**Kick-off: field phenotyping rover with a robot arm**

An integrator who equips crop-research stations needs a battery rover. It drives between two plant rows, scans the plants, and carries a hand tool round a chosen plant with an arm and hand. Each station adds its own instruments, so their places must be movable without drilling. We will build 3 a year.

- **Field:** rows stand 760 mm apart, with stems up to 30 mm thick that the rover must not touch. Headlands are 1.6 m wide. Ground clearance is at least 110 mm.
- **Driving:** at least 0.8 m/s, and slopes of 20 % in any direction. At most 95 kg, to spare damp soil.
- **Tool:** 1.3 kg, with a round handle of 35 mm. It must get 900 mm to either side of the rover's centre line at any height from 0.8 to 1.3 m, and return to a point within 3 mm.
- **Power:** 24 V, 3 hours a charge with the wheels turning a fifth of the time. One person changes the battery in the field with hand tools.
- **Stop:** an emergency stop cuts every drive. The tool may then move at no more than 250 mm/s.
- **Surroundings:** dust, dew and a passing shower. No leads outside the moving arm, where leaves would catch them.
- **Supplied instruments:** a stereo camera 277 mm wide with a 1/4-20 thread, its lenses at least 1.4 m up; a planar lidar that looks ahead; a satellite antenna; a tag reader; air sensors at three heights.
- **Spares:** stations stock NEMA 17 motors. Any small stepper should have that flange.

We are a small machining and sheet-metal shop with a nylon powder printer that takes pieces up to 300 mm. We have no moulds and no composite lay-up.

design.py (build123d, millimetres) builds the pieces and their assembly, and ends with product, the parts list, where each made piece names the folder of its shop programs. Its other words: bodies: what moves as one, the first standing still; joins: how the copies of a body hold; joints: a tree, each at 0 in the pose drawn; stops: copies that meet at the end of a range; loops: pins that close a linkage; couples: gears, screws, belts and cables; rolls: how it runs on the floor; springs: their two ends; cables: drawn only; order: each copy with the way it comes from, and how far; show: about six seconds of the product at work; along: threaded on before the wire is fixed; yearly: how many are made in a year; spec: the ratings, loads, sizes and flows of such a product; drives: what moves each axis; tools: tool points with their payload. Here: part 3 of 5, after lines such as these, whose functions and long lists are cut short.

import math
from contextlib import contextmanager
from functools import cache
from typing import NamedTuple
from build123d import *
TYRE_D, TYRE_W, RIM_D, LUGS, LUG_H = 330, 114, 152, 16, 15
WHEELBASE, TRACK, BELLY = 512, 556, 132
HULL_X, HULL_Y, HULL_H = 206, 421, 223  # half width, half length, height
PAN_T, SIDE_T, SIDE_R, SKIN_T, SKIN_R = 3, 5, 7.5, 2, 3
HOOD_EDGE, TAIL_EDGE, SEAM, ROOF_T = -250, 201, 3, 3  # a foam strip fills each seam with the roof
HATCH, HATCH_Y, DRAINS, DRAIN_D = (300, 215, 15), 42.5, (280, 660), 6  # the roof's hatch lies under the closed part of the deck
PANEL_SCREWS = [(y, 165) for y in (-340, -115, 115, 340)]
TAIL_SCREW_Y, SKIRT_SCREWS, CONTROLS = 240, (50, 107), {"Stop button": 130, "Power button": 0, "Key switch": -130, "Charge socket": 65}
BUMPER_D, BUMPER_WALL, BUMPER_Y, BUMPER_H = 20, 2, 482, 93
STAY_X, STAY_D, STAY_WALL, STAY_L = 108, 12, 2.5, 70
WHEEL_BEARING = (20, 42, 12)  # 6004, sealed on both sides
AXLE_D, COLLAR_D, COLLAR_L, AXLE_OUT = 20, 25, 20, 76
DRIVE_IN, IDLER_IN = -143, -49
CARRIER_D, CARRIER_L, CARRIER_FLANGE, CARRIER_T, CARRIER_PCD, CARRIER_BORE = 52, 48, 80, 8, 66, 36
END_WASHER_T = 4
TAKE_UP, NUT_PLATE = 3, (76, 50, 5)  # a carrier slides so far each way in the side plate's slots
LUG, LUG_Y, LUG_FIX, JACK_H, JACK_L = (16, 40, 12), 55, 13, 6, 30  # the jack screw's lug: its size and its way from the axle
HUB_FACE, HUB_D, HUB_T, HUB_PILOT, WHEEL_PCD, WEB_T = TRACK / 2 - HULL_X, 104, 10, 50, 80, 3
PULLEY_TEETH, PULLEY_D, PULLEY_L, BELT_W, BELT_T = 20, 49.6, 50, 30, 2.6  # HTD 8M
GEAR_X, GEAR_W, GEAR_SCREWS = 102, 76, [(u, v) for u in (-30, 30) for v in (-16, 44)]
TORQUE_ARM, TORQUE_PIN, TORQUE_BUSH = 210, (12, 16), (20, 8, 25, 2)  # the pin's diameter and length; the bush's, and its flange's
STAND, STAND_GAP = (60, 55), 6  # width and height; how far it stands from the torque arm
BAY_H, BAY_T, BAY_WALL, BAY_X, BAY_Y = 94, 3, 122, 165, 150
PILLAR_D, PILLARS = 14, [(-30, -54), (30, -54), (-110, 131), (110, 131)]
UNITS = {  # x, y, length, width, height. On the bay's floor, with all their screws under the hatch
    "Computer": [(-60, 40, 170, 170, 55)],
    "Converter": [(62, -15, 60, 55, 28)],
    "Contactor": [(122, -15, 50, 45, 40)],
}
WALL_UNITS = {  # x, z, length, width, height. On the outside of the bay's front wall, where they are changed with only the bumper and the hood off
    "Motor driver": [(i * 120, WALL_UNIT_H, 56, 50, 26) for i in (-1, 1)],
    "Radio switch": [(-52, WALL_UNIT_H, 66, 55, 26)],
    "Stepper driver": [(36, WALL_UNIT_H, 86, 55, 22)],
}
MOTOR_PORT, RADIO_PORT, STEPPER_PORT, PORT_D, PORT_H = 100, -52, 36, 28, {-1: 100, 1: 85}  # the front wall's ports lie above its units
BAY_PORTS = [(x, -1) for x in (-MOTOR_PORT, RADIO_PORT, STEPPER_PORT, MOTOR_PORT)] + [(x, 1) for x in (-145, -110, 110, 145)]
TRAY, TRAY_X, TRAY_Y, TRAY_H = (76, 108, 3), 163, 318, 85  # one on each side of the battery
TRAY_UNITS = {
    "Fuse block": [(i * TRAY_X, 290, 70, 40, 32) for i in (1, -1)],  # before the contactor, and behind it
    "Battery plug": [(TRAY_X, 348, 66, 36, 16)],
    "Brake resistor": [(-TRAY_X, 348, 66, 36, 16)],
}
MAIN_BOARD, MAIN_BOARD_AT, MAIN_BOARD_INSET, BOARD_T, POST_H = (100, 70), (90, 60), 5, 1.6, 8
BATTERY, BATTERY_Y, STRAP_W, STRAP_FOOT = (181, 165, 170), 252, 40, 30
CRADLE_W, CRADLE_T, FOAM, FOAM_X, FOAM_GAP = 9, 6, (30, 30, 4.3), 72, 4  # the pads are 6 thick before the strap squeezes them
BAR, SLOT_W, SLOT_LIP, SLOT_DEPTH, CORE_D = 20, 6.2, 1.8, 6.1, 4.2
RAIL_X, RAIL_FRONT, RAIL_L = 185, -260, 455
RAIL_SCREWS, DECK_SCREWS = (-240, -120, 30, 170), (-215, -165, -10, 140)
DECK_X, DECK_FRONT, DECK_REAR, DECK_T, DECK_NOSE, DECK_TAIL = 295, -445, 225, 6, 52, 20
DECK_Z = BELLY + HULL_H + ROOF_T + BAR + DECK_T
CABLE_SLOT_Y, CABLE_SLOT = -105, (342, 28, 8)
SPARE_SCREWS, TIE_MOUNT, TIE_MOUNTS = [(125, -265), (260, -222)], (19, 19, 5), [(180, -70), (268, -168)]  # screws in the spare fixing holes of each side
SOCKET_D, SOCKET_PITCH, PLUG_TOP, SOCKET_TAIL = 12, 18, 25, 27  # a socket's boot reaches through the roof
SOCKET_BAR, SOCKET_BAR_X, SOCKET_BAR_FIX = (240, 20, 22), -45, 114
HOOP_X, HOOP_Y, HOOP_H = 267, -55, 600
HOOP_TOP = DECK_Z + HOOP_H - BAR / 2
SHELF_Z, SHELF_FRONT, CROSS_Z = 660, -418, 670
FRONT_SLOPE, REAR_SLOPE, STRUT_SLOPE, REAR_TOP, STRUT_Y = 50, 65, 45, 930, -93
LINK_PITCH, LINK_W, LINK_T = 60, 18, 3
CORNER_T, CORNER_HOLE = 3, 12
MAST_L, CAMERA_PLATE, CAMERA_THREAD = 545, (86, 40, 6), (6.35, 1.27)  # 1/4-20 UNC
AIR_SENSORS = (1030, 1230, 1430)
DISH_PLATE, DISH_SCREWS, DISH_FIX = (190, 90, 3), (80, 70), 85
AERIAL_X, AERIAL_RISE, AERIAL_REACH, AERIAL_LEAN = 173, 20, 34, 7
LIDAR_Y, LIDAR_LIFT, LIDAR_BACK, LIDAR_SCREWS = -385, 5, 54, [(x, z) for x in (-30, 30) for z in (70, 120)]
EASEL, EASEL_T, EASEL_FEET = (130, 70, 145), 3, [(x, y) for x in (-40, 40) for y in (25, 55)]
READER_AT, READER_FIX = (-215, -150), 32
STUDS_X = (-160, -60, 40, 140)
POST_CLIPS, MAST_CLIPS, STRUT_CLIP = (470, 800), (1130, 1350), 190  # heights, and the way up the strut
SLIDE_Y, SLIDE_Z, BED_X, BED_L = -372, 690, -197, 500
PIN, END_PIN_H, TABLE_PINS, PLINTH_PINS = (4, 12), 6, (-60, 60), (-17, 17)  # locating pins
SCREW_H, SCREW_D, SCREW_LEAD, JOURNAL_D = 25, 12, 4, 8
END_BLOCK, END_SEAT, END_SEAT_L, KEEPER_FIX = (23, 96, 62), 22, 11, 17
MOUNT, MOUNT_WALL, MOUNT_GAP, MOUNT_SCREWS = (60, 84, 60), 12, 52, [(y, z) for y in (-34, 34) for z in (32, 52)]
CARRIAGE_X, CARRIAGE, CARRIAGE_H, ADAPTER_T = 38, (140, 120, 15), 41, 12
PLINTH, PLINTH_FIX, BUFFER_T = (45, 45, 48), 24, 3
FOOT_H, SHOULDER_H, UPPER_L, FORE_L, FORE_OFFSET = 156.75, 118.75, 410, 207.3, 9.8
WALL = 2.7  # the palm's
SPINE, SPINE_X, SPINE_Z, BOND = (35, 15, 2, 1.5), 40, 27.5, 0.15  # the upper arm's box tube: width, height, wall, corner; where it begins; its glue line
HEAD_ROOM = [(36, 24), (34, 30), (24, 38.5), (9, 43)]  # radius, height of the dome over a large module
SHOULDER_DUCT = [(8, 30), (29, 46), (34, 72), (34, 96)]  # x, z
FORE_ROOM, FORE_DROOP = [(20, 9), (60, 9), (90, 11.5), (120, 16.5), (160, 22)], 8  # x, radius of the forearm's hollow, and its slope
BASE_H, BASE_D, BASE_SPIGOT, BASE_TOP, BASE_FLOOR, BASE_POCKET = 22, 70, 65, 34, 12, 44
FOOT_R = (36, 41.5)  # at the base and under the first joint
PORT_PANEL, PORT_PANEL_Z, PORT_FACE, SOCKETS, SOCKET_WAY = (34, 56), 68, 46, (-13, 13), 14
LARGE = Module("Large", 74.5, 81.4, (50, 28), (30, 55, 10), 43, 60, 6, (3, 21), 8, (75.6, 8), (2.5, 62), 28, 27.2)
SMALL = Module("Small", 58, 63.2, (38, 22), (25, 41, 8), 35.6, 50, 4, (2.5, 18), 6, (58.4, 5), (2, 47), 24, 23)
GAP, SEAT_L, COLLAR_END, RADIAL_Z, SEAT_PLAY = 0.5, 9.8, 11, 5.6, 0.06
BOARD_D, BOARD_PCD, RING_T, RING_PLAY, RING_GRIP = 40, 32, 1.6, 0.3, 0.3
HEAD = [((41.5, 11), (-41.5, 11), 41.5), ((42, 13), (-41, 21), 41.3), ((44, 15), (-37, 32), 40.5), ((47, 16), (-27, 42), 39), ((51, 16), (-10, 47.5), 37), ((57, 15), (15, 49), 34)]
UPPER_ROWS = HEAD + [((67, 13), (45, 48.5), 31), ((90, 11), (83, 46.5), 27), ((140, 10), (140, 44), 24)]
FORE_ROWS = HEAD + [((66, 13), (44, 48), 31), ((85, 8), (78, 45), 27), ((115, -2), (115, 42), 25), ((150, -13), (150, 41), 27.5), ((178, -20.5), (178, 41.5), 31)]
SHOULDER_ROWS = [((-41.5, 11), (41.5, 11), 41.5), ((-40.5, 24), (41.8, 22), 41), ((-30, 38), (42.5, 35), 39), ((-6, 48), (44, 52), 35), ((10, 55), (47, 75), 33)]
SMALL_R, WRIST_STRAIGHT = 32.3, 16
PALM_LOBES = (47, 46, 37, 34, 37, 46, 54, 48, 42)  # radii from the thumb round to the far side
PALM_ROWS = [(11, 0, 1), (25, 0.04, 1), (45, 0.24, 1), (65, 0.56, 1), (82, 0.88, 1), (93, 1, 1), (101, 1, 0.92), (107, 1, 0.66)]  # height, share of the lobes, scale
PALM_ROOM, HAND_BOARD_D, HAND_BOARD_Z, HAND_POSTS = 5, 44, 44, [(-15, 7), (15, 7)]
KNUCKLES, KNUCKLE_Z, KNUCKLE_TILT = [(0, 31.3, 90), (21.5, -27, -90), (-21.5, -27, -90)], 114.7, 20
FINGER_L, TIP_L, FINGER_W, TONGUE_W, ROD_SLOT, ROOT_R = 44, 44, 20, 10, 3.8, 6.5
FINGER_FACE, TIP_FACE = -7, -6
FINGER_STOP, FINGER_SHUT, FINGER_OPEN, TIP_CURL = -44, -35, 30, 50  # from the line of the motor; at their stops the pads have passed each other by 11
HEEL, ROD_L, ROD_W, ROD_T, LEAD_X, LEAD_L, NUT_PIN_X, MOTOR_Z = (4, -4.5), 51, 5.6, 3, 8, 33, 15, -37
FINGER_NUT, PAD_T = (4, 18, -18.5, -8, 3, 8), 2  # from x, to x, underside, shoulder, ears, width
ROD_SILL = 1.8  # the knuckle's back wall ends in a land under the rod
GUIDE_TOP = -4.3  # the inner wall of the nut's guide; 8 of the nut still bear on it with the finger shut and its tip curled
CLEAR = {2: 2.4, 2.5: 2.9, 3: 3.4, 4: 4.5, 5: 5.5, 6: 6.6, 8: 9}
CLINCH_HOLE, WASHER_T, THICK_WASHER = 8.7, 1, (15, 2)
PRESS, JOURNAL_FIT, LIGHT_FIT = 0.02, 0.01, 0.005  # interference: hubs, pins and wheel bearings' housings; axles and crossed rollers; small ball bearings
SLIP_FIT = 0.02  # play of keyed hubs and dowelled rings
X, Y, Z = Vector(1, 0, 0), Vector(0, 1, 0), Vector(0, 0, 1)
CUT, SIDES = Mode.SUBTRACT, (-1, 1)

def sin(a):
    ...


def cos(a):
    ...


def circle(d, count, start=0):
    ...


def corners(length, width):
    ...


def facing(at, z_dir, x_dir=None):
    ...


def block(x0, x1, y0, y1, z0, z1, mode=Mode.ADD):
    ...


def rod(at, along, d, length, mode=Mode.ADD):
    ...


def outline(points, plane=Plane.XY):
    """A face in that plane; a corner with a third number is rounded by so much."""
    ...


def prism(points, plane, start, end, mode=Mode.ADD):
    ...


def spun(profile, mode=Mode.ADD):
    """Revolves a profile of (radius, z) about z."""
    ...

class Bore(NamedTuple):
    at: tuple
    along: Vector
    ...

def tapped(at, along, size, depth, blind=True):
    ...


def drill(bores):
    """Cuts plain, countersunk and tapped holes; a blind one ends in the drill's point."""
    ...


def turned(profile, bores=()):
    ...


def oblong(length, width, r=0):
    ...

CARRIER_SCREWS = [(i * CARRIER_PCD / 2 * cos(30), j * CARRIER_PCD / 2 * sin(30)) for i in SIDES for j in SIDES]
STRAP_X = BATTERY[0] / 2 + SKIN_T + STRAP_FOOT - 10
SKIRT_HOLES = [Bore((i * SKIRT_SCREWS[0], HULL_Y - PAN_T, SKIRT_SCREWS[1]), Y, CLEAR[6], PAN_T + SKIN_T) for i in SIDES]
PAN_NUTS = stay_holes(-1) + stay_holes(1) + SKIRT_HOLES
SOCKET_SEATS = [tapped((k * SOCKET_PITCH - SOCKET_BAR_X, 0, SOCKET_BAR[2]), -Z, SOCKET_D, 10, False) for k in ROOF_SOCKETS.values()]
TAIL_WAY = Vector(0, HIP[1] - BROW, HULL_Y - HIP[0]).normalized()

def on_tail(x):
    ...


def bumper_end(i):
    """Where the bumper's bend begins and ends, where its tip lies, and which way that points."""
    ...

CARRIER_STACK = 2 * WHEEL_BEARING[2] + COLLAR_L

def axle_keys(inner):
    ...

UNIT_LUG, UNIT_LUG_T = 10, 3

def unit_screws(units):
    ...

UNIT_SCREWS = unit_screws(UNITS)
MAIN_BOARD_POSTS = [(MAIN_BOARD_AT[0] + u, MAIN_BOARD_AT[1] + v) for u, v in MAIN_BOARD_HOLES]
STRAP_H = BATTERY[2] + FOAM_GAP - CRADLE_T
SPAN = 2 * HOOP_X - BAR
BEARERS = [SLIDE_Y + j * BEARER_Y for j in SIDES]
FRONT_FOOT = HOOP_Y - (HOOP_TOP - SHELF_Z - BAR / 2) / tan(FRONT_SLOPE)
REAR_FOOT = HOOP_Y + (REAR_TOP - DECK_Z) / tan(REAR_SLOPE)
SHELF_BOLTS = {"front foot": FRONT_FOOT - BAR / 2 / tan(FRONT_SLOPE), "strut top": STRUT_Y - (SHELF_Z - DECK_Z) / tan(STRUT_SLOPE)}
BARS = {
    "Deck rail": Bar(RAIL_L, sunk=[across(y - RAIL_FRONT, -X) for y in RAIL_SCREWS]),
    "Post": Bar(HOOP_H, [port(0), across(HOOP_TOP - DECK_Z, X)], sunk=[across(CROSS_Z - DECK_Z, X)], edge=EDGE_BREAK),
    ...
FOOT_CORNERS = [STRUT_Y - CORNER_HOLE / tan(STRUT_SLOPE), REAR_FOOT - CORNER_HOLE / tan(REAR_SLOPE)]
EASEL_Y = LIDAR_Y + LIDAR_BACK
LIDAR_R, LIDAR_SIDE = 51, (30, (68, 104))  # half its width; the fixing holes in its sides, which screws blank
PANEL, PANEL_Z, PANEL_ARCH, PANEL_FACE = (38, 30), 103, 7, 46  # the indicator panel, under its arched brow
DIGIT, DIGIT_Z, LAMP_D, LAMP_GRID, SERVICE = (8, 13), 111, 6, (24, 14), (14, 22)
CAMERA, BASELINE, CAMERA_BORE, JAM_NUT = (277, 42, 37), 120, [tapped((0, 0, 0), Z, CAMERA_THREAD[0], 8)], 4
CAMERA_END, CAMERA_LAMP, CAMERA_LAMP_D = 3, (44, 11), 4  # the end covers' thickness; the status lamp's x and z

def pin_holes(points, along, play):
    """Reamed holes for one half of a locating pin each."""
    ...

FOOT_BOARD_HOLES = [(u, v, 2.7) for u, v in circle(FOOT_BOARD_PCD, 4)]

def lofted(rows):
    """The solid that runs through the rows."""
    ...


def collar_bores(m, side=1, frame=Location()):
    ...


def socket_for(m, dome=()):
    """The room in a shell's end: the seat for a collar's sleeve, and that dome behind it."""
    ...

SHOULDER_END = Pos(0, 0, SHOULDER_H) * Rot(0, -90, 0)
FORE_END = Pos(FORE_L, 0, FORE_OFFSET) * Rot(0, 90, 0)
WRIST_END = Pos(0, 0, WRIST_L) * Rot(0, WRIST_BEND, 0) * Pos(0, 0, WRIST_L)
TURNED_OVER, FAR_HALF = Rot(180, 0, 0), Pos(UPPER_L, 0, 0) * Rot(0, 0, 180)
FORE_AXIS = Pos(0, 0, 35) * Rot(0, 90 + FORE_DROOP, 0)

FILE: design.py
def make_shoulder():
    with BuildPart() as part:
        add(lofted(SHOULDER_ROWS + [((a[1], SHOULDER_H - a[0]), (b[1], SHOULDER_H - b[0]), half) for a, b, half in HEAD[::-1]]))
        add([socket_for(LARGE, HEAD_ROOM).moved(end) for end in (Location(), SHOULDER_END * TURNED_OVER)], mode=CUT)
        with BuildLine() as path:
            FilletPolyline(*[(x, 0, z) for x, z in SHOULDER_DUCT], radius=16)
        with BuildSketch(Plane(origin=path.wire() @ 0, x_dir=Y, z_dir=path.wire() % 0)):
            RectangleRounded(26, 12, 5)
        sweep(path=path.wire(), mode=CUT)
    return part.part


def spine_section(grow):
    width, high, _, r = SPINE
    return [(u, v + SPINE_Z, *r) for u, v, *r in oblong(width + 2 * grow, high + 2 * grow, max(r + grow, 0))]


def make_upper_arm():
    with BuildPart() as part:
        add(lofted(UPPER_ROWS + [((UPPER_L / 2, 10), (UPPER_L / 2, 43), 23)]))
        add(socket_for(LARGE, HEAD_ROOM), mode=CUT)
        prism(spine_section(BOND), Plane.YZ, SPINE_X - BOND, UPPER_L / 2 + 1, CUT)
        prism(spine_section(-1), Plane.YZ, 20, SPINE_X, CUT)
    return part.part


def make_spine():
    with BuildPart() as part:
        prism(spine_section(0), Plane.YZ, SPINE_X, UPPER_L - SPINE_X)
        prism(spine_section(-SPINE[2]), Plane.YZ, SPINE_X, UPPER_L - SPINE_X, CUT)
    return part.part


def make_forearm():
    x = FORE_L - COLLAR_END
    with BuildPart() as part:
        add(lofted(FORE_ROWS + [((x, FORE_OFFSET - SMALL_R), (x, FORE_OFFSET + SMALL_R), SMALL_R)]))
        add(socket_for(LARGE, HEAD_ROOM), mode=CUT)
        add(socket_for(SMALL, [(27.5, 27), (25, 40), (21, 52)]).moved(FORE_END * TURNED_OVER), mode=CUT)
        add(turned([(0, FORE_ROOM[0][0]), *[(r, along) for along, r in FORE_ROOM], (0, FORE_ROOM[-1][0])]).moved(FORE_AXIS), mode=CUT)
    return part.part


def make_wrist():
    with BuildPart() as part:
        with BuildLine() as path:
            Line((0, 0, COLLAR_END), (0, 0, WRIST_STRAIGHT))
            TangentArc((0, 0, WRIST_STRAIGHT), bent := (WRIST_END * Pos(0, 0, -WRIST_STRAIGHT)).position, tangent=Z)
            Line(bent, (WRIST_END * Pos(0, 0, -COLLAR_END)).position)
        with BuildSketch(Plane.XY.offset(COLLAR_END)):
            Circle(SMALL_R)
            Circle(SMALL.sleeve[0] / 2 + BOND, mode=CUT)
        sweep(path=path.wire())
    return part.part


def make_joint_ring(m):
    """A split band, sprung over the screws; its lip grips the collar on the motor's side, and its slit drains it."""
    r, z = m.collar / 2, COLLAR_END - RING_PLAY
    outside, lip = r + RING_T, 1.4 - z
    with BuildPart() as part:
        spun([(r - RING_GRIP, -z), (outside, -z, 0.5), (outside, z, 0.5), (r + RING_PLAY, z), (r + RING_PLAY, lip), (r - RING_GRIP, lip)])
        block(-0.3, 0.3, 0, r + 5, -z, z, CUT)
    return part.part


BASE = [(8, 0), (31, 0, 2), (BASE_D / 2, 12), (BASE_D / 2 + 0.5, BASE_H), (BASE_SPIGOT / 2, BASE_H), (BASE_SPIGOT / 2, BASE_TOP, 0.5), (BASE_POCKET / 2, BASE_TOP, 0.5), (BASE_POCKET / 2, BASE_FLOOR), (8, BASE_FLOOR)]
BASE_WAYS, BASE_SCREW_Z, BASE_SCREW_R = [Vector(x, y, 0) for x, y in circle(2, 4, 45)], 28, 35.9
BASE_BORES = [Bore((u, v, BASE_FLOOR), -Z, CLEAR[5], BASE_FLOOR) for u, v in corners(PLINTH_FIX, PLINTH_FIX)]
BASE_BORES += [tapped(way * (BASE_SPIGOT / 2) + Z * BASE_SCREW_Z, -way, 3, 5.5) for way in BASE_WAYS] + [tapped((u, v, BASE_TOP), -Z, 2.5, 6) for u, v, _ in FOOT_BOARD_HOLES]


BASE_PINS = pin_holes([(0, y, 0) for y in PLINTH_PINS], Z, SLIP_FIT)


def make_foot_base():
    return turned(BASE, BASE_BORES + BASE_PINS)


def foot_profile():
    spigot, bore, r, neck = (BASE_SPIGOT + SEAT_PLAY) / 2, (LARGE.seat + SEAT_PLAY) / 2, LARGE.collar / 2, FOOT_H - COLLAR_END
    return [
        (spigot, BASE_H, 0.5), (FOOT_R[0], BASE_H, 0.3), (FOOT_R[1], neck), (r, neck), (r, FOOT_H - GAP, 0.2), (bore, FOOT_H - GAP, 0.4),
        (bore, FOOT_H - SEAT_L), (bore - 0.9, FOOT_H - SEAT_L), (spigot, BASE_TOP + 20),
    ]


FOOT_BORES = collar_bores(LARGE, -1, Pos(0, 0, FOOT_H)) + [Bore(tuple(way * BASE_SCREW_R + Z * BASE_SCREW_Z), -way, CLEAR[3], 4, sink=6.72) for way in BASE_WAYS]
FOOT_BORES += [Bore((0, FOOT_R[1] - 2, PORT_PANEL_Z + z), -Y, SOCKET_WAY, 8) for z in SOCKETS]


def port_outline(grow):
    return [(u, v + PORT_PANEL_Z, r) for u, v, r in oblong(PORT_PANEL[0] + 2 * grow, PORT_PANEL[1] + 2 * grow, 8 + grow)]


def make_foot():
    return turned(foot_profile(), FOOT_BORES)


def make_port_panel():
    with BuildPart() as part:
        prism(port_outline(0), Plane.XZ, -PORT_FACE, -25)
        chamfer(part.faces().sort_by(Axis.Y)[-1].edges(), 1.5)
        spun([(0, BASE_H), (FOOT_R[0] + 0.05, BASE_H), (FOOT_R[1] + 0.05, FOOT_H - COLLAR_END), (0, FOOT_H - COLLAR_END)], CUT)
        prism(port_outline(-4), Plane.XZ, -PORT_FACE + 3, -25, CUT)
        drill([Bore((0, PORT_FACE, PORT_PANEL_Z + z), -Y, SOCKET_D + 0.3, 3) for z in SOCKETS])
    return part.part


def make_socket():
    """A keyed M12 panel socket, with its plug in."""
    return turned([(0, -11), (4.5, -11), (4.5, -8), (6, -8), (6, 0), (8, 0), (8, 3), (6, 3), (6, 6), (7.5, 6, 0.5), (7.5, 16, 0.5), (6, 16), (4.5, 32), (0, 32)])


# ---------------------------------------------------------------- hand
# A finger's frame has its origin on the pivot, x toward the finger's back and z along the motor.

KNUCKLE_PLACES = [Pos(x, y, KNUCKLE_Z) * Rot(0, 0, turn) * Rot(0, KNUCKLE_TILT, 0) for x, y, turn in KNUCKLES]
CUFF, CUFF_Z, SLEEVE, BARREL, MOTOR_L = (-10, 22.5, 14, 7), (-14, -8), (-0.5, 20.2, 8, 3), (1, 15, 8, 2), 30  # from x, to x, half width, corner


KNUCKLE_SCREW = (-4, CUFF_Z[0] - 4.5)  # where its head bears, inside the palm


def plan(shape, grow=0):
    x0, x1, half, r = shape
    return [(u + (x0 + x1) / 2, v, r) for u, v, r in oblong(x1 - x0 + 2 * grow, 2 * (half + grow), r + grow)]


def palm_section(z, share, size, grow=0):
    radii = [*PALM_LOBES, *PALM_LOBES[-2:0:-1]]
    points = [Vector(0, (SMALL_R + (r - SMALL_R) * share) * size + grow, z).rotate(Axis.Z, 22.5 * k) for k, r in enumerate(radii)]
    slopes = [(points[(k + 1) % 16] - points[k - 1]) * 0.513 for k in (0, 8)]
    return [Edge.make_spline(points[:9], slopes, parameters=list(range(9)), scale=False), Edge.make_spline(points[8:] + points[:1], slopes[::-1], parameters=list(range(9)), scale=False)]


def palm_body(rows, grow=0):
    sections = [palm_section(*row, grow) for row in rows]
    faces = [Shell.make_loft([Wire([pair[k]]) for pair in sections]).face() for k in (0, 1)]
    return Solid(Shell(faces + [Face(Wire(sections[k])) for k in (0, -1)]))


@cache
def knuckle_room():
    with BuildPart() as part:
        prism(plan(CUFF, 0.4), Plane.XY, CUFF_Z[0], 20)
        prism(plan(SLEEVE, 0.2), Plane.XY, MOTOR_Z - 3, CUFF_Z[0])
    return part.part


PALM_PAD = [(-14, -13, 4), (14, -13, 4), (31, 0, 6), (27, 19, 6), (13, 15, 3), (-13, 15, 3), (-27, 19, 6), (-31, 0, 6)]
PALM_PAD_Z, PALM_TOP = 97, PALM_ROWS[-1][0]

def make_palm():
    with BuildPart() as part:
        add(palm_body(PALM_ROWS))
        add(palm_body([(COLLAR_END + SMALL.sleeve[1], 0, 1)] + PALM_ROWS[1:PALM_ROOM], -WALL), mode=CUT)
        add(socket_for(SMALL, [(20, 20)]), mode=CUT)
        for u, v in HAND_POSTS:
            rod((u, v, HAND_BOARD_Z + BOARD_T), Z, 6, PALM_ROWS[PALM_ROOM - 1][0] - HAND_BOARD_Z)
        drill([Bore((u, v, HAND_BOARD_Z + BOARD_T), Z, 1.7, 8) for u, v in HAND_POSTS])
        add([knuckle_room().moved(place) for place in KNUCKLE_PLACES], mode=CUT)
        for place in KNUCKLE_PLACES:
            head = place * Pos(KNUCKLE_SCREW[0], 0, KNUCKLE_SCREW[1])
            way = Plane(head).z_dir
            drill([Bore(tuple(head.position), way, 2.5, 5), Bore(tuple(head.position), -way, 4.6, 24)])
        prism([(u * 1.35 if abs(u) > 20 else u, v, r) for u, v, r in PALM_PAD], Plane.XY, PALM_PAD_Z, PALM_TOP + 1, CUT)
    return part.part


def make_palm_plate():
    """The pale saddle between the thumb and the fingers."""
    with BuildPart() as part:
        prism([(u * 1.08 if abs(u) > 20 else u * 0.95, 1 + (v - 1) * 0.93, r) for u, v, r in PALM_PAD], Plane.XY, PALM_PAD_Z, PALM_TOP + 8)
        prism([(-35, PALM_PAD_Z), (35, PALM_PAD_Z), (31, PALM_TOP + 6, 10), (0, PALM_TOP + 3, 60), (-31, PALM_TOP + 6, 10)], Plane.XZ, -30, 30, Mode.INTERSECT)
        add([knuckle_room().moved(place) for place in KNUCKLE_PLACES], mode=CUT)
    return part.part


PIVOT_D, ROD_PIN_D, PIN_BOND, PIN_PLAY = 3, 2, 0.15, 0.1


def pin_hole(x, z, d, width=30):
    return Bore((x, -width / 2, z), Y, d, width)


def knuckle_bores():
    return [pin_hole(0, 0, PIVOT_D + PIN_BOND, 2 * CUFF[2])]


def make_knuckle():
    x0, x1, _, _, _, width = FINGER_NUT
    with BuildPart() as part:
        prism(plan(CUFF), Plane.XY, CUFF_Z[0], 6)
        prism([(CUFF[0], CUFF_Z[0]), (CUFF[1], CUFF_Z[0]), (CUFF[1] - 0.5, -2, 3), (5, 5.8, 6), (-6, 5.8, 5), (CUFF[0], -7, 3)], Plane.XZ, -15, 15, Mode.INTERSECT)
        ramp = [(p.X, p.Z) for p in (Vector(FINGER_FACE, 0, z).rotate(Axis.Y, FINGER_STOP) for z in (16, -4))]  # the finger shuts against it
        prism(ramp + [(0, CUFF_Z[1]), (NUT_EAR_X + 1, CUFF_Z[1]), (NUT_EAR_X + 1, ramp[0][1])], Plane.XZ, -FINGER_W / 2 - 0.3, FINGER_W / 2 + 0.3, CUT)
        prism([(x0 - 7.5, CUFF_Z[1]), (x0, CUFF_Z[1]), (x0, GUIDE_TOP), (x0 - 3.8, GUIDE_TOP)], Plane.XZ, -width / 2 - 0.1, width / 2 + 0.1)  # buttress
        prism(plan(SLEEVE), Plane.XY, MOTOR_Z - 2, CUFF_Z[0])
        prism(plan(BARREL), Plane.XY, MOTOR_Z - MOTOR_L + 8, MOTOR_Z - 2)
        block(x0 - 0.2, x1 + 0.2, -width / 2 - 0.2, width / 2 + 0.2, MOTOR_Z, 6, CUT)  # the nut's guide
        block(LEAD_X - 5.2, LEAD_X + 5.2, -6.2, 6.2, MOTOR_Z - MOTOR_L, MOTOR_Z, CUT)  # the motor's pocket
        prism([(x1, -22), (x1 + 0.5, -22), (x1 + 1, CUFF_Z[0]), (CUFF[1] - ROD_SILL, CUFF_Z[1]), (CUFF[1] + 1, CUFF_Z[1]), (CUFF[1] + 1, 5), (x1, 5)], Plane.XZ, -ROD_SLOT / 2, ROD_SLOT / 2, CUT)  # the rod's way
        drill(knuckle_bores() + [Bore((KNUCKLE_SCREW[0], 0, CUFF_Z[0]), Z, 1.7, CUFF_Z[1] - CUFF_Z[0])])
    return part.part


def finger_loft(rows):
    """Rounded sections: height, from x, to x, half width, corner."""
    loft([outline(plan(row[1:]), Plane.XY.offset(row[0])) for row in rows])


SPRING_X, SPRING_Y, SPRING_LEG, SPRING_WIRE, LEG_LEAN, STOP_Z = 2.2, 1.25, 12, 0.5, 30, 3
LEG_ROOT = Vector(SPRING_X * cos(LEG_LEAN), -SPRING_Y, -SPRING_X * sin(LEG_LEAN))  # the spring's lower leg leans away from the rod
LEG_WAY = Vector(-sin(LEG_LEAN), 0, -cos(LEG_LEAN))
LEG_TIP = LEG_ROOT + LEG_WAY * SPRING_LEG


def proximal_bores():
    return [pin_hole(0, 0, PIVOT_D + PIN_PLAY, FINGER_W), pin_hole(0, FINGER_L, PIVOT_D + PIN_BOND, FINGER_W)]


def make_proximal():
    top, half = FINGER_L, FINGER_W / 2
    with BuildPart() as part:
        prism(plan((FINGER_FACE, 13, half, 3.5)), Plane.XY, 0, top + 8)
        side = [(-7.5, 0), (ROOT_R, 0), (8, 6, 20), (12.5, 20, 30), (9.6, top - 3, 10), (9.6, top + STOP_Z), (5.2, top + STOP_Z), (3.4, top + 6, 3), (-6, top + 6, 5.9), (-6, top - 7, 8), (-7.5, top - 12, 8)]
        prism(side, Plane.XZ, -half, half, Mode.INTERSECT)
        rod((0, -half, 0), Y, 2 * ROOT_R, FINGER_W)
        prism([(-8, -8), (14, -8), (14, 1.5), (5, 1.5), (2.8, -2.8), (-8, -2.8)], Plane.XZ, -FINGER_NUT[5] / 2 - 0.4, FINGER_NUT[5] / 2 + 0.4, CUT)  # room for the nut
        seat = [(p.X, top + p.Z) for p in (Vector(TIP_FACE, 0, z).rotate(Axis.Y, -TIP_CURL) for z in (8, 1))]  # the tip curls against it
        prism(seat + [(seat[1][0], top - 7.5), (14, top - 7.5), (14, top + 8), (seat[0][0], top + 8)], Plane.XZ, -TONGUE_W / 2 - 0.3, TONGUE_W / 2 + 0.3, CUT)
        prism([(5.5, -8), (14, -8), (14, top), (0.2, top)], Plane.XZ, -ROD_SLOT / 2, ROD_SLOT / 2, CUT)
        ramp = [(p.X + SPRING_WIRE / 2 / cos(LEG_LEAN), top + p.Z) for p in (LEG_ROOT, LEG_TIP + LEG_WAY)]
        prism(ramp + [(ramp[1][0] - 0.5, ramp[1][1]), (ramp[1][0] - 0.5, ramp[0][1])], Plane.XZ, SPRING_Y - 0.6, SPRING_Y + 0.6, CUT)  # the spring's leg bears here
        drill(proximal_bores() + [pin_hole(HEEL[0], top + HEEL[1], ROD_PIN_D + 0.4)])  # the heel's pin goes in here
    return part.part


def distal_bores():
    return [pin_hole(0, 0, PIVOT_D + PIN_PLAY, TONGUE_W), pin_hole(*HEEL, ROD_PIN_D + PIN_BOND, TONGUE_W)]


def make_distal():
    half = FINGER_W / 2
    with BuildPart() as part:
        finger_loft([(STOP_Z, TIP_FACE, 12, half, 3.5), (16, TIP_FACE, 9, half - 0.4, 3.5), (32, TIP_FACE, 3, half - 1.6, 3), (TIP_L, TIP_FACE, -1.5, half - 3.5, 2)])
        rod((0, -half - 1, 0), Y, 14.6, FINGER_W + 2, CUT)
        prism([(-7, 2), (-2, 2), (-2, 6), (-7, 9)], Plane.XZ, -half - 1, half + 1, CUT)
        prism([(TIP_FACE, -6, 5.9), (HEEL[0] + 2.6, -6, 1.4), (9, 4), (7, 12), (-4, 12), (TIP_FACE, 4, 3)], Plane.XZ, -TONGUE_W / 2, TONGUE_W / 2)
        rod((HEEL[0], -TONGUE_W / 2, HEEL[1]), Y, 5.2, TONGUE_W)
        prism([(-7, -8), (12, -8), (12, 4.5), (-3.5, 4.5), (-3.5, 1), (-7, 1)], Plane.XZ, -ROD_SLOT / 2, ROD_SLOT / 2, CUT)
        drill(distal_bores() + [Bore((SPRING_X, SPRING_Y, 4.5), Z, 1.2, SPRING_LEG - 3)])
    return part.part


PAD, PAD_Z = (20, 13), (20, 24)  # the middles of the pads on the first segment and on the tip


def make_pad():
    with BuildPart() as part:
        prism(oblong(*PAD, 3), Plane.XY, 0, PAD_T)
    return part.part


ROD_BORES = [Bore((x, 0, ROD_T), -Z, ROD_PIN_D + PIN_PLAY, ROD_T) for x in (0, ROD_L)]


def make_push_rod():
    with BuildPart() as part:
        with BuildSketch():
            SlotCenterPoint((ROD_L / 2, 0), (0, 0), ROD_W)
        extrude(amount=ROD_T)
        drill(ROD_BORES)
    return part.part


# The nut's origin lies on the knuckle's line of x = 0, level with its pin.
NUT_EAR_X, NUT_SLOT = 12, ROD_T + 0.2
NUT_SIDE = [(FINGER_NUT[0], FINGER_NUT[2]), (FINGER_NUT[1], FINGER_NUT[2]), (FINGER_NUT[1], FINGER_NUT[4]), (NUT_EAR_X, FINGER_NUT[4]), (NUT_EAR_X, FINGER_NUT[3]), (FINGER_NUT[0], FINGER_NUT[3])]
FINGER_NUT_BORES = [tapped((LEAD_X, 0, FINGER_NUT[3]), -Z, 4, FINGER_NUT[3] - FINGER_NUT[2], False), pin_hole(NUT_PIN_X, 0, ROD_PIN_D - PRESS, FINGER_NUT[5])]


def make_finger_nut():
    with BuildPart() as part:
        prism(NUT_SIDE, Plane.XZ, -FINGER_NUT[5] / 2, FINGER_NUT[5] / 2)
        block(NUT_EAR_X, FINGER_NUT[1], -NUT_SLOT / 2, NUT_SLOT / 2, FINGER_NUT[3], FINGER_NUT[4], CUT)
        drill(FINGER_NUT_BORES)
    return part.part


def make_finger_motor():
    with BuildPart() as part:
        block(-5, 5, -6, 6, -9, 0)
        prism(oblong(10, 12, 3), Plane.XY, -MOTOR_L, -9)
        drill([Bore((0, 0, 0), -Z, 3.06, 8)])
    return part.part


LEAD_THREAD = [Bore((0, 0, 0.5), Z, 4, LEAD_L - 0.5, True)]


def make_lead_screw():
    return turned([(0, -7.9), (1.5, -7.9), (1.5, 0.5), (2, 0.5), (2, LEAD_L, 0.3), (0, LEAD_L)])


def make_tip_spring():  # its turns are drawn as a sleeve
    with BuildPart() as part:
        rod((0, -1.6, 0), Y, 2 * SPRING_X + SPRING_WIRE + 0.1, 3.2)
        rod((SPRING_X, SPRING_Y, 0), Z, SPRING_WIRE, SPRING_LEG)
        rod(LEG_ROOT, LEG_WAY, SPRING_WIRE, SPRING_LEG)
        rod((0, -1.6, 0), Y, 2 * SPRING_X - SPRING_WIRE - 0.1, 3.2, CUT)
    return part.part


# ---------------------------------------------------------------- where the pieces go, in the order in which they go there

places, bodies, joins, joints, couples, drives, loops, springs, stops, cables, screws_used = {}, {"chassis": []}, [], [], [], [], [], [], [], [], {}
benches = [[]]  # the steps of the product, and of each group that is being built aside


def copy_of(piece, place, body="chassis"):
    places.setdefault(piece, []).append(place)
    bodies.setdefault(body, []).append(name := f"{piece}-{len(places[piece])}")
    return name


def step(names, way=None, travel=60, **how):
    benches[-1].append({"put": list(names), **({"from": tuple(way), "travel": travel} if way else {}), **how})


def put(piece, place, way=None, travel=60, body="chassis", **how):
    step([name := copy_of(piece, place, body)], way, travel, **how)
    return name


@contextmanager
def aside(group, way=None, travel=60, **how):
    benches.append([])
    yield
    steps = benches.pop()
    benches[-1].append({"group": group, "steps": steps})
    step(["@" + group], way, travel, **how)


def spot(place, x=0, y=0, z=0):
    return (place * Pos(x, y, z)).position


def heading(place, way=Z):
    return spot(place, *way) - place.position


def screws(kind, d, length, points, way, frame=Location(), body="chassis", sunk=0, **how):
    """Screws whose heads bear at the points, so deep in a counterbore, and look that way. In metal each is set with medium thread-locker."""
    piece = f"{kind} screw M{d}x{length}"
    screws_used[piece] = ({"Cap": "ISO4762", "Button": "ISO7380", "Countersunk": "ISO10642"}[kind], d, length)
    names = [copy_of(piece, frame * facing(tuple(p), way), body) for p in points]
    step(names, None if how else heading(frame, way), length + sunk + 5, **how)
    return names


def washers(points, way, frame=Location(), thick=False):
    """M5 washers at the points; gives the points on their far faces. A thick one bridges a slot's lips."""
    step([copy_of("Thick washer" if thick else "Washer", frame * facing(tuple(p), way)) for p in points], heading(frame, way), 20 if thick else 10)
    return [Vector(*p) + way * (THICK_WASHER[1] if thick else WASHER_T) for p in points]


def bearing(piece, place, way, inner_body, outer_body, travel=30):
    step(rings := [copy_of(piece + " inner", place, inner_body), copy_of(piece + " outer", place, outer_body)], way, travel)
    return rings


def join(how, first, *others):
    joins.extend([first, other, how] for other in others)


def locating_pins(owner, holes, frame, body="chassis"):
    """Pins pressed half into those holes."""
    step(pins := [copy_of("Locating pin", frame * facing(Vector(b.at) - b.along * (PIN[1] / 2), b.along), body) for b in holes], -heading(frame, holes[0].along), 15)
    join("press", owner, *pins)


def hinge(name, on, place, **more):
    joints.append({"name": name, "type": "hinge", "on": on, "moves": more.pop("moves", name), "at": tuple(place.position), "axis": tuple(heading(place)), **more})


HULL = Pos(0, 0, BELLY)
CRADLE = HULL * Pos(0, BATTERY_Y, PAN_T)
WHEELS = {(i, j): f"{'left' if i > 0 else 'right'} {'front' if j < 0 else 'rear'} wheel" for i in SIDES for j in SIDES}
tyres = {}


def axle_frame(i, j):
    return facing((i * HULL_X, j * WHEELBASE / 2, TYRE_D / 2), X * i, Y * i)


def torque_frame(i, along=0, out=0):
    """On the gearbox's outer face, so far behind its axle and so far out; z points outward."""
    return facing((i * (GEAR_X + GEAR_W / 2 + out), along - WHEELBASE / 2, TYRE_D / 2), X * i, Y * i)


def build_hull():
    pan = put("Pan", HULL)
    for j in SIDES:
        step(nuts := [copy_of("Clinch nut", HULL * facing(b.at, Y * -j)) for b in PAN_NUTS if b.at[1] * j > 0], path=[(0, -10 * j, 0), (0, 0, 60)])
        join("press", pan, *nuts)
    for i in SIDES:
        join("weld", pan, side := put("Side plate", HULL * Rot(0, 0, 90 - 90 * i) * Pos(HULL_X, 0, 0), X * i))  # TIG
        join("weld", side, put("Tray", HULL * Pos(i * TRAY_X, TRAY_Y, TRAY_H), Z, 250))
    for i in SIDES:
        join("weld", pan, put("Motor stand", torque_frame(i, TORQUE_ARM, SIDE_T + STAND_GAP), Z, 250))
    join("weld", pan, put("Battery cradle", CRADLE, Z, 250))


def build_side(i):
    """One side's drive: the gearmotor turns the front axle, and a belt the rear one.
    The front carrier is tightened where the torque arm's pin lies free in its bush. The rear one goes in with the belt slack, and is jacked back."""
    out, pulleys = X * i, []
    for j in SIDES:
        put("Nut plate", axle_frame(i, j) * Pos(0, 0, -SIDE_T - NUT_PLATE[2]), path=[tuple(out * -5), tuple(Y * (-90 * j)), (0, 0, 20), tuple(out * -90), (0, 0, 300)])
        pulleys.append(put("Pulley", axle_frame(i, j), body=WHEELS[i, j], path=[tuple(out * -10.5), tuple(Y * (-75 * j)), (0, 0, 20), tuple(out * -90), (0, 0, 300)]))
    belt = put("Belt", facing((i * (HULL_X - PULLEY_L + 19), 0, TYRE_D / 2), X, Y), in_place="threaded")  # it is endless, and is laid over the pulleys
    join("press", f"Motor stand-{SIDES.index(i) + 1}", put("Torque bush", torque_frame(i, TORQUE_ARM, SIDE_T + STAND_GAP), -out, 15))
    with aside(WHEELS[i, -1] + " gearmotor", path=[tuple(out * -25), (0, 0, 300)]):
        step(gear := [copy_of("Gearmotor", Pos(i * GEAR_X, -WHEELBASE / 2, TYRE_D / 2)), copy_of("Gearbox quill", axle_frame(i, -1), WHEELS[i, -1])])
        with aside(WHEELS[i, -1] + " torque arm", out, 30):
            put("Torque arm", facing(torque_frame(i, 0, SIDE_T * (i < 0)).position, X, Y))
            put("Torque pin", pin := torque_frame(i, TORQUE_ARM, SIDE_T), out, 10)
            screws("Cap", 5, 30, [(0, 0, -SIDE_T)], -Z, pin)
            put("Frame nut", pin * Pos(washers([(0, 0, TORQUE_PIN[1])], Z, pin)[0]), out, 15)
        screws("Cap", 6, 16, [(u, v, SIDE_T) for u, v in GEAR_SCREWS], Z, torque_frame(i))
    for j, inner in zip(SIDES, (DRIVE_IN, IDLER_IN)):
        frame, wheel = axle_frame(i, j), WHEELS[i, j]
        with aside(wheel + " carrier", out, 20 - inner):
            carrier = put("Bearing carrier", frame)
            with aside(wheel + " axle", -out, 100):
                axle = put("Drive axle" if j < 0 else "Idler axle", frame, body=wheel)
                for z, way in ((0, -out), (CARRIER_STACK - WHEEL_BEARING[2], out)):
                    rings = bearing("Wheel bearing", frame * Pos(0, 0, z), way, wheel, "chassis", 170)
                    join("press", axle, rings[0])
                    join("press", carrier, rings[1])
            step([copy_of("Key", frame * Pos(0, 0, z), wheel) for z in axle_keys(inner)], heading(frame, X), 30)
        screws("Cap", 6, 18, [(u, v, CARRIER_T) for u, v in CARRIER_SCREWS], Z, frame)
        lug = facing(frame.position - Y * (j * LUG_Y), out, Y * j)
        put("Tension lug", lug, out, 20)
        screws("Cap", 5, 16, [(0, k * LUG_FIX, LUG[2]) for k in SIDES], Z, lug)
        screws("Cap", 6, JACK_L, [(LUG_Y - CARRIER_FLANGE / 2 - JACK_L, 0, JACK_H)], -X, lug)
        put("Hub", frame, out, body=wheel)
        for z, way in ((AXLE_OUT + 1, Z), (inner - 1, -Z)):
            put("End washer", frame * facing((0, 0, z), way), heading(frame, way), 50, wheel)
            screws("Cap", 8, 20, [Z * z + way * END_WASHER_T], way, frame, wheel)
        hinge(wheel, "chassis", facing(frame.position, X))
    couples.append({"follows": WHEELS[i, 1], "drive": WHEELS[i, -1], "between": pulleys[::-1], "belt": belt})
    drives.append({"joint": WHEELS[i, -1], "by": gear, "rated": 30, "peak": 70, "speed": 347})


BAY, TRAYS, ROOF = HULL * Pos(0, 0, BAY_H), HULL * Pos(0, 0, TRAY_H + TRAY[2]), HULL * Pos(0, 0, HULL_H)
BAY_FRONT = BAY * facing((0, -BAY_Y, 0), -Y, X)


def build_bay():
    step([copy_of("Pillar", HULL * Pos(x, y, PAN_T)) for x, y in PILLARS], Z, 250)
    screws("Button", 5, 12, [(x, y, 0) for x, y in PILLARS], -Z, HULL)
    step([copy_of(name, TRAYS * Pos(x, y, 0)) for name, each in TRAY_UNITS.items() for x, y, *_ in each], Z, 150)
    screws("Button", 3, 6, [(x, y, UNIT_LUG_T) for x, y in unit_screws(TRAY_UNITS)], Z, TRAYS)
    put("Battery", CRADLE, Z, 250)
    with aside("strap", Z, 250):
        strap = put("Battery strap", CRADLE * Pos(0, 0, CRADLE_T))
        step(pads := [copy_of("Foam pad", CRADLE * Pos(i * FOAM_X, 0, CRADLE_T + STRAP_H)) for i in SIDES], -Z, 180)
        join("glue", strap, *pads)
    screws("Button", 5, 8, washers([(i * STRAP_X, 0, CRADLE_T + SKIN_T) for i in SIDES], Z, CRADLE), Z, CRADLE)
    with aside("bay", Z, 200):
        put("Bay", BAY)
        step([copy_of("Grommet", BAY * facing((x, j * BAY_Y, PORT_H[j]), Y * -j)) for x, j in BAY_PORTS], in_place="threaded")  # they are folded into their holes
        step([copy_of(name, BAY * Pos(x, y, BAY_T)) for name, each in UNITS.items() for x, y, *_ in each], Z, 150)
        screws("Button", 3, 6, [(x, y, BAY_T + UNIT_LUG_T) for x, y in UNIT_SCREWS], Z, BAY)
        step([copy_of("Board post", BAY * Pos(x, y, BAY_T)) for x, y in MAIN_BOARD_POSTS], Z, 150)
        put("Vehicle board", BAY * Pos(*MAIN_BOARD_AT, BAY_T + POST_H), Z, 150)
        screws("Button", 3, 14, [(x, y, BAY_T + POST_H + BOARD_T) for x, y in MAIN_BOARD_POSTS], Z, BAY)
    screws("Button", 5, 12, [(x, y, BAY_T) for x, y in PILLARS], Z, BAY)
    step([copy_of(name, BAY_FRONT * Pos(x, z, 0)) for name, each in WALL_UNITS.items() for x, z, *_ in each], -Y, 300)
    screws("Button", 3, 6, [(x, z, UNIT_LUG_T) for x, z in unit_screws(WALL_UNITS)], Z, BAY_FRONT)


def build_covers():
    for i in SIDES:
        put("Side panel", HULL * facing((i * HULL_X, 0, 0), X * i, Y * i), X * i, 100)
        screws("Button", 5, 8, [(i * (HULL_X + SKIN_T), y, z) for y, z in PANEL_SCREWS], X * i, HULL)
    with aside("roof", Z):
        roof = put("Roof", ROOF)
        join("glue", roof, put("Socket bar", bar := ROOF * Pos(SOCKET_BAR_X, CABLE_SLOT_Y, ROOF_T), Z, 20))
        screws("Button", 5, 12, [(i * SOCKET_BAR_FIX, 0, -ROOF_T) for i in SIDES], -Z, bar)
        step([copy_of("Roof socket", bar * Pos(b.at)) for b in SOCKET_SEATS], Z, 20)
        for j, y in zip(SIDES, (HOOD_EDGE, TAIL_EDGE)):
            join("glue", roof, put("Seam seal", ROOF * Pos(0, y - j * SEAM, 0) * Rot(0, 0, 90 - 90 * j), Y * j, 20))
    put("Hood", HULL, -Y, 300)
    with aside("tail", TAIL_WAY, 300):
        put("Tail", HULL)
        for name, x in CONTROLS.items():
            put(name, HULL * facing(on_tail(x), TAIL_WAY, X), TAIL_WAY)
            put("Control nut", HULL * facing(on_tail(x) - TAIL_WAY * SKIN_T, -TAIL_WAY, X), -TAIL_WAY)
    screws("Button", 5, 8, [(i * RAIL_X, TAIL_SCREW_Y, HULL_H + SKIN_T) for i in SIDES], Z, HULL)
    screws("Button", 6, 10, [Vector(b.at) + Y * b.depth for b in SKIRT_HOLES], Y, HULL)
    for j in SIDES:  # the front stays stand on the hood, the rear ones on the pan
        frame = HULL * Rot(0, 0, 90 + 90 * j) * Pos(0, SKIN_T * (j > 0) - BUMPER_Y, BUMPER_H)
        foot = BUMPER_Y - HULL_Y - SKIN_T
        with aside(f"bumper {j}", Y * j):
            bumper = put("Bumper", frame)
            step(stays := [copy_of("Stay", frame * facing((i * STAY_X, foot, 0), -Y)) for i in SIDES], Y * -j, 80)
            join("weld", bumper, *stays)
            for i in SIDES:
                tip = frame * facing(*bumper_end(i)[2:])
                join("press", bumper, put("Tube plug", tip, heading(tip), 20))
        screws("Cap", 6, 80, [(i * STAY_X, foot - STAY_L, 0) for i in SIDES], -Y, frame)
    for (i, j), wheel in WHEELS.items():
        frame = axle_frame(i, j) * Pos(0, 0, HUB_FACE)
        with aside(wheel, X * i, 130):
            step(pair := [copy_of("Rim", frame, wheel), copy_of("Tyre", facing(frame.position, -X, Y), wheel)])
        tyres[wheel] = pair[1]
        screws("Cap", 8, 12, [(u, v, WEB_T) for u, v in circle(WHEEL_PCD, 4, 45)], Z, frame, wheel)


def put_bar(name, place, way, nuts=(), travel=60):
    """A bar, with slot nuts slid in from its start: each by a point in the bar's face, and the way that face looks."""
    if not nuts:
        return put(name, place, way, travel)
    with aside(f"{name.lower()} {len(places.get(name, ())) + 1}", way, travel):
        put(name, place)
        step([copy_of("Slot nut", facing(tuple(at), look, heading(place))) for at, look in nuts], -heading(place), round(BARS[name].length + 30))


def put_corner(at, first, second, behind=False):
    """A corner bracket whose legs run those two ways, with its screws. Those inside the hoop are brought in from behind."""
    put("Corner bracket", frame := facing(tuple(at), second, first), (first + second).normalized(), 30)
    for head, way in (((CORNER_HOLE, 0, CORNER_T), Z), ((CORNER_T, 0, CORNER_HOLE), X)):
        screws("Button", 5, 8, [head], way, frame, **({"path": [tuple(heading(frame, way) * 30), (0, 60, 0)]} if behind else {}))


DECK = Pos(0, 0, DECK_Z)
LIDAR = DECK * Pos(0, LIDAR_Y, LIDAR_LIFT)


def build_deck():
    top = DECK_Z - DECK_T
    for i in SIDES:
        put_bar("Deck rail", facing((i * RAIL_X, RAIL_FRONT, top - BAR / 2), Y, Z), Z, [((i * RAIL_X, y, top), Z) for y in DECK_SCREWS])
    screws("Cap", 5, 22, [(i * RAIL_X, y, top - SLOT_DEPTH) for i in SIDES for y in RAIL_SCREWS], Z)
    join("glue", "Roof-1", put("Deck seal", ROOF * Pos(0, HATCH_Y, ROOF_T), Z))
    put("Deck", DECK, Z)
    put("Slot grommet", DECK * Pos(0, CABLE_SLOT_Y, 0), in_place="threaded")  # a strip, pushed onto the edge all round
    screws("Button", 5, 12, washers([(i * RAIL_X, y, 0) for i in SIDES for y in DECK_SCREWS], Z, DECK), Z, DECK)
    screws("Button", 5, 8, washers([(i * x, y, 0) for i in SIDES for x, y in SPARE_SCREWS], Z, DECK), Z, DECK)
    join("glue", "Deck-1", *[put("Tie mount", DECK * Pos(x, y, 0), Z) for x, y in TIE_MOUNTS])
    with aside("lidar", Z):
        put("Lidar bracket", DECK * Pos(0, EASEL_Y, 0))
        lamps = [copy_of("Lidar lamp", LIDAR * facing((u, -PANEL_FACE, PANEL_Z + v), -Y, X)) for u, v in corners(*LAMP_GRID)]
        step([copy_of(name, LIDAR) for name in ("Lidar", "Lidar hood", "Lidar cap", "Lidar display", "Lidar flap")] + lamps, -Y)
        screws("Button", 5, 10, [(u, LIDAR_BACK + EASEL_T, v) for u, v in LIDAR_SCREWS], Y, LIDAR)
        for i in SIDES:
            screws("Button", 5, 8, [(i * LIDAR_R, LIDAR_SIDE[0], z) for z in LIDAR_SIDE[1]], X * i, LIDAR)
    screws("Button", 5, 8, [(x, EASEL_Y + y, EASEL_T) for x, y in EASEL_FEET], Z, DECK)


MAST_FOOT = DECK_Z + HOOP_H
CAMERA_Z = MAST_FOOT + MAST_L + CAMERA_PLATE[2] + JAM_NUT
DISH = Pos(0, HOOP_Y, CROSS_Z + BAR / 2 + DISH_PLATE[2])

def build_frame():
    h = BAR / 2
    front, rear, strut = Vector(0, cos(FRONT_SLOPE), sin(FRONT_SLOPE)), Vector(0, -cos(REAR_SLOPE), sin(REAR_SLOPE)), Vector(0, -cos(STRUT_SLOPE), sin(STRUT_SLOPE))
    ends = {  # where a brace's line crosses the bar that it is plated to, and the way from there along the brace
        "front top": (HOOP_Y, HOOP_TOP, -front),
        "front foot": (SHELF_BOLTS["front foot"], SHELF_Z, front),
        "rear top": (HOOP_Y, REAR_TOP, -rear),
        "strut top": (SHELF_BOLTS["strut top"], SHELF_Z, -strut),
    }
    crossing = lambda i, end, far=0: (Vector(i * (HOOP_X + h), *ends[end][:2]) + ends[end][2] * (far * LINK_PITCH), X * i)
    over_strut = Vector(0, sin(STRUT_SLOPE), cos(STRUT_SLOPE))
    clips = {  # on the cables' side: where each stands, the way its bar's face looks, and the way its window lies
        "Post": [((-HOOP_X, HOOP_Y + h, z), Y, X) for z in POST_CLIPS],
        "Strut": [(tuple(Vector(-HOOP_X, STRUT_Y, DECK_Z) + strut * STRUT_CLIP + over_strut * h), over_strut, X)],
        "Mast": [((h, HOOP_Y + h, z), Y, -X) for z in MAST_CLIPS],
    }
    clip_nuts = lambda name, i=-1: [(at, look) for at, look, _ in clips[name] if i < 0]
    gussets = ((CROSS_Z + h, 1), (HOOP_TOP - h, -1))  # on the cross bar and under the top bar
    gusset_nuts = lambda z, up: [((i * (SPAN / 2 - CORNER_HOLE), HOOP_Y, z), Z * up) for i in SIDES]
    for i in SIDES:
        nuts = [crossing(i, "rear top"), ((i * HOOP_X, HOOP_Y - h, SHELF_Z - h - CORNER_HOLE), -Y)] + [((i * SPAN / 2, HOOP_Y, z + up * CORNER_HOLE), X * -i) for z, up in gussets]
        put_bar("Post", Pos(i * HOOP_X, HOOP_Y, DECK_Z) * Rot(0, 0, 90 + 90 * i), Z, nuts + clip_nuts("Post", i))
    screws("Button", 5, 20, [(i * HOOP_X, HOOP_Y, -DECK_T) for i in SIDES], -Z, DECK)
    shelf_nuts = [((i * x, HOOP_Y, CROSS_Z + h), Z) for i in SIDES for x in (DISH_FIX, AERIAL_X + AERIAL_REACH)]
    put_bar("Cross bar", facing((-SPAN / 2, HOOP_Y, CROSS_Z), X, Z), Y, shelf_nuts + gusset_nuts(*gussets[0]))
    put_bar("Top bar", facing((-SPAN / 2, HOOP_Y, HOOP_TOP), X, Z), Z, [((i * (BAR + CORNER_HOLE), HOOP_Y, MAST_FOOT), Z) for i in SIDES] + gusset_nuts(*gussets[1]))
    for i in SIDES:
        x = i * HOOP_X
        screws("Cap", 5, 25, [(x + i * (h - SLOT_DEPTH), HOOP_Y, CROSS_Z)], X * i, sunk=SLOT_DEPTH)
        for z, up in gussets:
            put_corner((x - i * h, HOOP_Y, z), X * -i, Z * up, True)
        put_bar("Shelf rail", facing((x, SHELF_FRONT, SHELF_Z), Y, Z), X * i, [((x, HOOP_Y - h - CORNER_HOLE, SHELF_Z - h), -Z)])
        put_corner((x, HOOP_Y - h, SHELF_Z - h), -Y, -Z)
    for y in BEARERS:
        nuts = [((i * HOOP_X, y, SHELF_Z + h), -Z) for i in SIDES] + [((x, y - h, SHELF_Z + BAR), -Y) for x in STUDS_X if y < SLIDE_Y]
        put_bar("Bearer", facing((-HOOP_X - h, y, SHELF_Z + BAR), X, Z), Z, nuts)
    screws("Cap", 5, 18, [(i * HOOP_X, y, SHELF_Z - h + SLOT_DEPTH) for i in SIDES for y in BEARERS], -Z, sunk=SLOT_DEPTH)
    screws("Button", 5, 5, [(x, BEARERS[0] - h, SHELF_Z + BAR) for x in STUDS_X], -Y)  # for accessories
    for i in SIDES:
        x, out = i * HOOP_X, X * i
        feet = [((x - i * h, y, DECK_Z + CORNER_HOLE), -out) for y in FOOT_CORNERS]
        put_bar("Front brace", facing((x, FRONT_FOOT, SHELF_Z + h), front, X.cross(front)), out, [crossing(i, "front top", 1), crossing(i, "front foot", 1)])
        put_bar("Rear brace", facing((x, REAR_FOOT, DECK_Z), rear, rear.cross(X)), out, [crossing(i, "rear top", 1), feet[1]])
        put_bar("Strut", facing((x, STRUT_Y, DECK_Z), strut, strut.cross(X)), out, [crossing(i, "strut top", 1), feet[0]] + clip_nuts("Strut", i))
        step([copy_of("Joining plate", facing(crossing(i, end)[0], out, ends[end][2])) for end in ends], out)
        screws("Button", 5, 35, [crossing(i, "front top")[0] + out * LINK_T], out)
        screws("Button", 5, 8, [crossing(i, end, far)[0] + out * LINK_T for end in ends for far in (0, 1) if far or end == "rear top"], out)
        screws("Button", 5, 35, [crossing(i, end)[0] + out * LINK_T for end in SHELF_BOLTS], out)
        step([copy_of("Frame nut", facing(tuple(at), -out, Z)) for at in washers([crossing(i, end)[0] - out * BAR for end in SHELF_BOLTS], -out, thick=True)], -out, 15)
        for y in FOOT_CORNERS:
            put_corner((x - i * h, y, DECK_Z), -out, Z)
    mast_nuts = [((i * BAR, HOOP_Y, MAST_FOOT + CORNER_HOLE), X * i) for i in SIDES] + [((h, HOOP_Y + h, z), Y) for z in AIR_SENSORS]
    put_bar("Mast", Pos(0, HOOP_Y, MAST_FOOT), Z, mast_nuts + clip_nuts("Mast"))
    screws("Cap", 5, 25, [(i * h, HOOP_Y, MAST_FOOT - BAR + SLOT_DEPTH) for i in SIDES], -Z, sunk=SLOT_DEPTH)
    for i in SIDES:
        put_corner((i * BAR, HOOP_Y, MAST_FOOT), X * i, Z)
    for at, look, window in sum(clips.values(), []):
        put("Cable clip", frame := facing(at, look, window), look, 20)
        screws("Button", 5, 8, [(0, 0, LINK_T)], Z, frame)


def build_sensors():
    h, top = BAR / 2, Pos(0, HOOP_Y, MAST_FOOT + MAST_L)
    put("Camera plate", top, Z)
    screws("Countersunk", 5, 16, [(i * h, 0, CAMERA_PLATE[2]) for i in SIDES], Z, top)
    put("Camera stud", top * Pos(0, 0, 0.5), Z)
    put("Camera nut", top * Pos(0, 0, CAMERA_PLATE[2]), Z)
    camera = Pos(0, HOOP_Y, CAMERA_Z)
    lamp = copy_of("Camera lamp", camera * facing((CAMERA_LAMP[0], -CAMERA[1] / 2, CAMERA_LAMP[1]), -Y, X))
    step([copy_of("Camera", camera), lamp] + [copy_of("Lens", camera * facing((k * BASELINE, 3 - CAMERA[1] / 2, CAMERA[2] / 2), -Y, X)) for k in (-1, 0, 1)], Z)
    step([copy_of("Air sensor", facing((h, HOOP_Y + h, z), Y, -X)) for z in AIR_SENSORS], Y)
    screws("Button", 5, 8, [(h, HOOP_Y + h + 3, z) for z in AIR_SENSORS], Y)
    with aside("antenna", Z):
        put("Antenna plate", DISH * Pos(0, 0, -DISH_PLATE[2]))
        put("Antenna", DISH, Z)
        screws("Button", 4, 8, [(u, v, -DISH_PLATE[2]) for u, v in corners(*DISH_SCREWS)], -Z, DISH)
    screws("Button", 5, 8, [(i * DISH_FIX, 0, 0) for i in SIDES], Z, DISH)
    for i in SIDES:
        frame = facing((i * (AERIAL_X + AERIAL_REACH), HOOP_Y, CROSS_Z + h), Z, X * -i)
        with aside(f"aerial {i}", Y):
            put("Aerial bracket", frame)
            put("Aerial", frame * Pos(AERIAL_REACH, 0, AERIAL_RISE), Z)
            put("Aerial nut", frame * facing((AERIAL_REACH, 0, AERIAL_RISE - SKIN_T), -Z, X), -Z)
        screws("Button", 5, 8, washers([(0, 0, SKIN_T)], Z, frame), Z, frame)
    step([copy_of(name, DECK * Pos(*READER_AT, 0)) for name in ("Tag reader", "Reader head")], -Y, 60)
    screws("Button", 5, 8, [(READER_AT[0], READER_AT[1] + j * READER_FIX, 3) for j in SIDES], Z, DECK)


SLIDE = Pos(0, SLIDE_Y, SLIDE_Z)
TABLE = SLIDE * Pos(CARRIAGE_X, 0, CARRIAGE_H)
FOOT = TABLE * Pos(0, 0, CARRIAGE[2] + ADAPTER_T + PLINTH[2])
STROKE = [BED_X + BUFFER_T + CARRIAGE[0] / 2 - CARRIAGE_X, BED_X + BED_L - BUFFER_T - CARRIAGE[0] / 2 - CARRIAGE_X]
MOTOR_FACE = SLIDE * facing((BED_X - END_BLOCK[0] - MOUNT[0], 0, SCREW_H), X, Y)
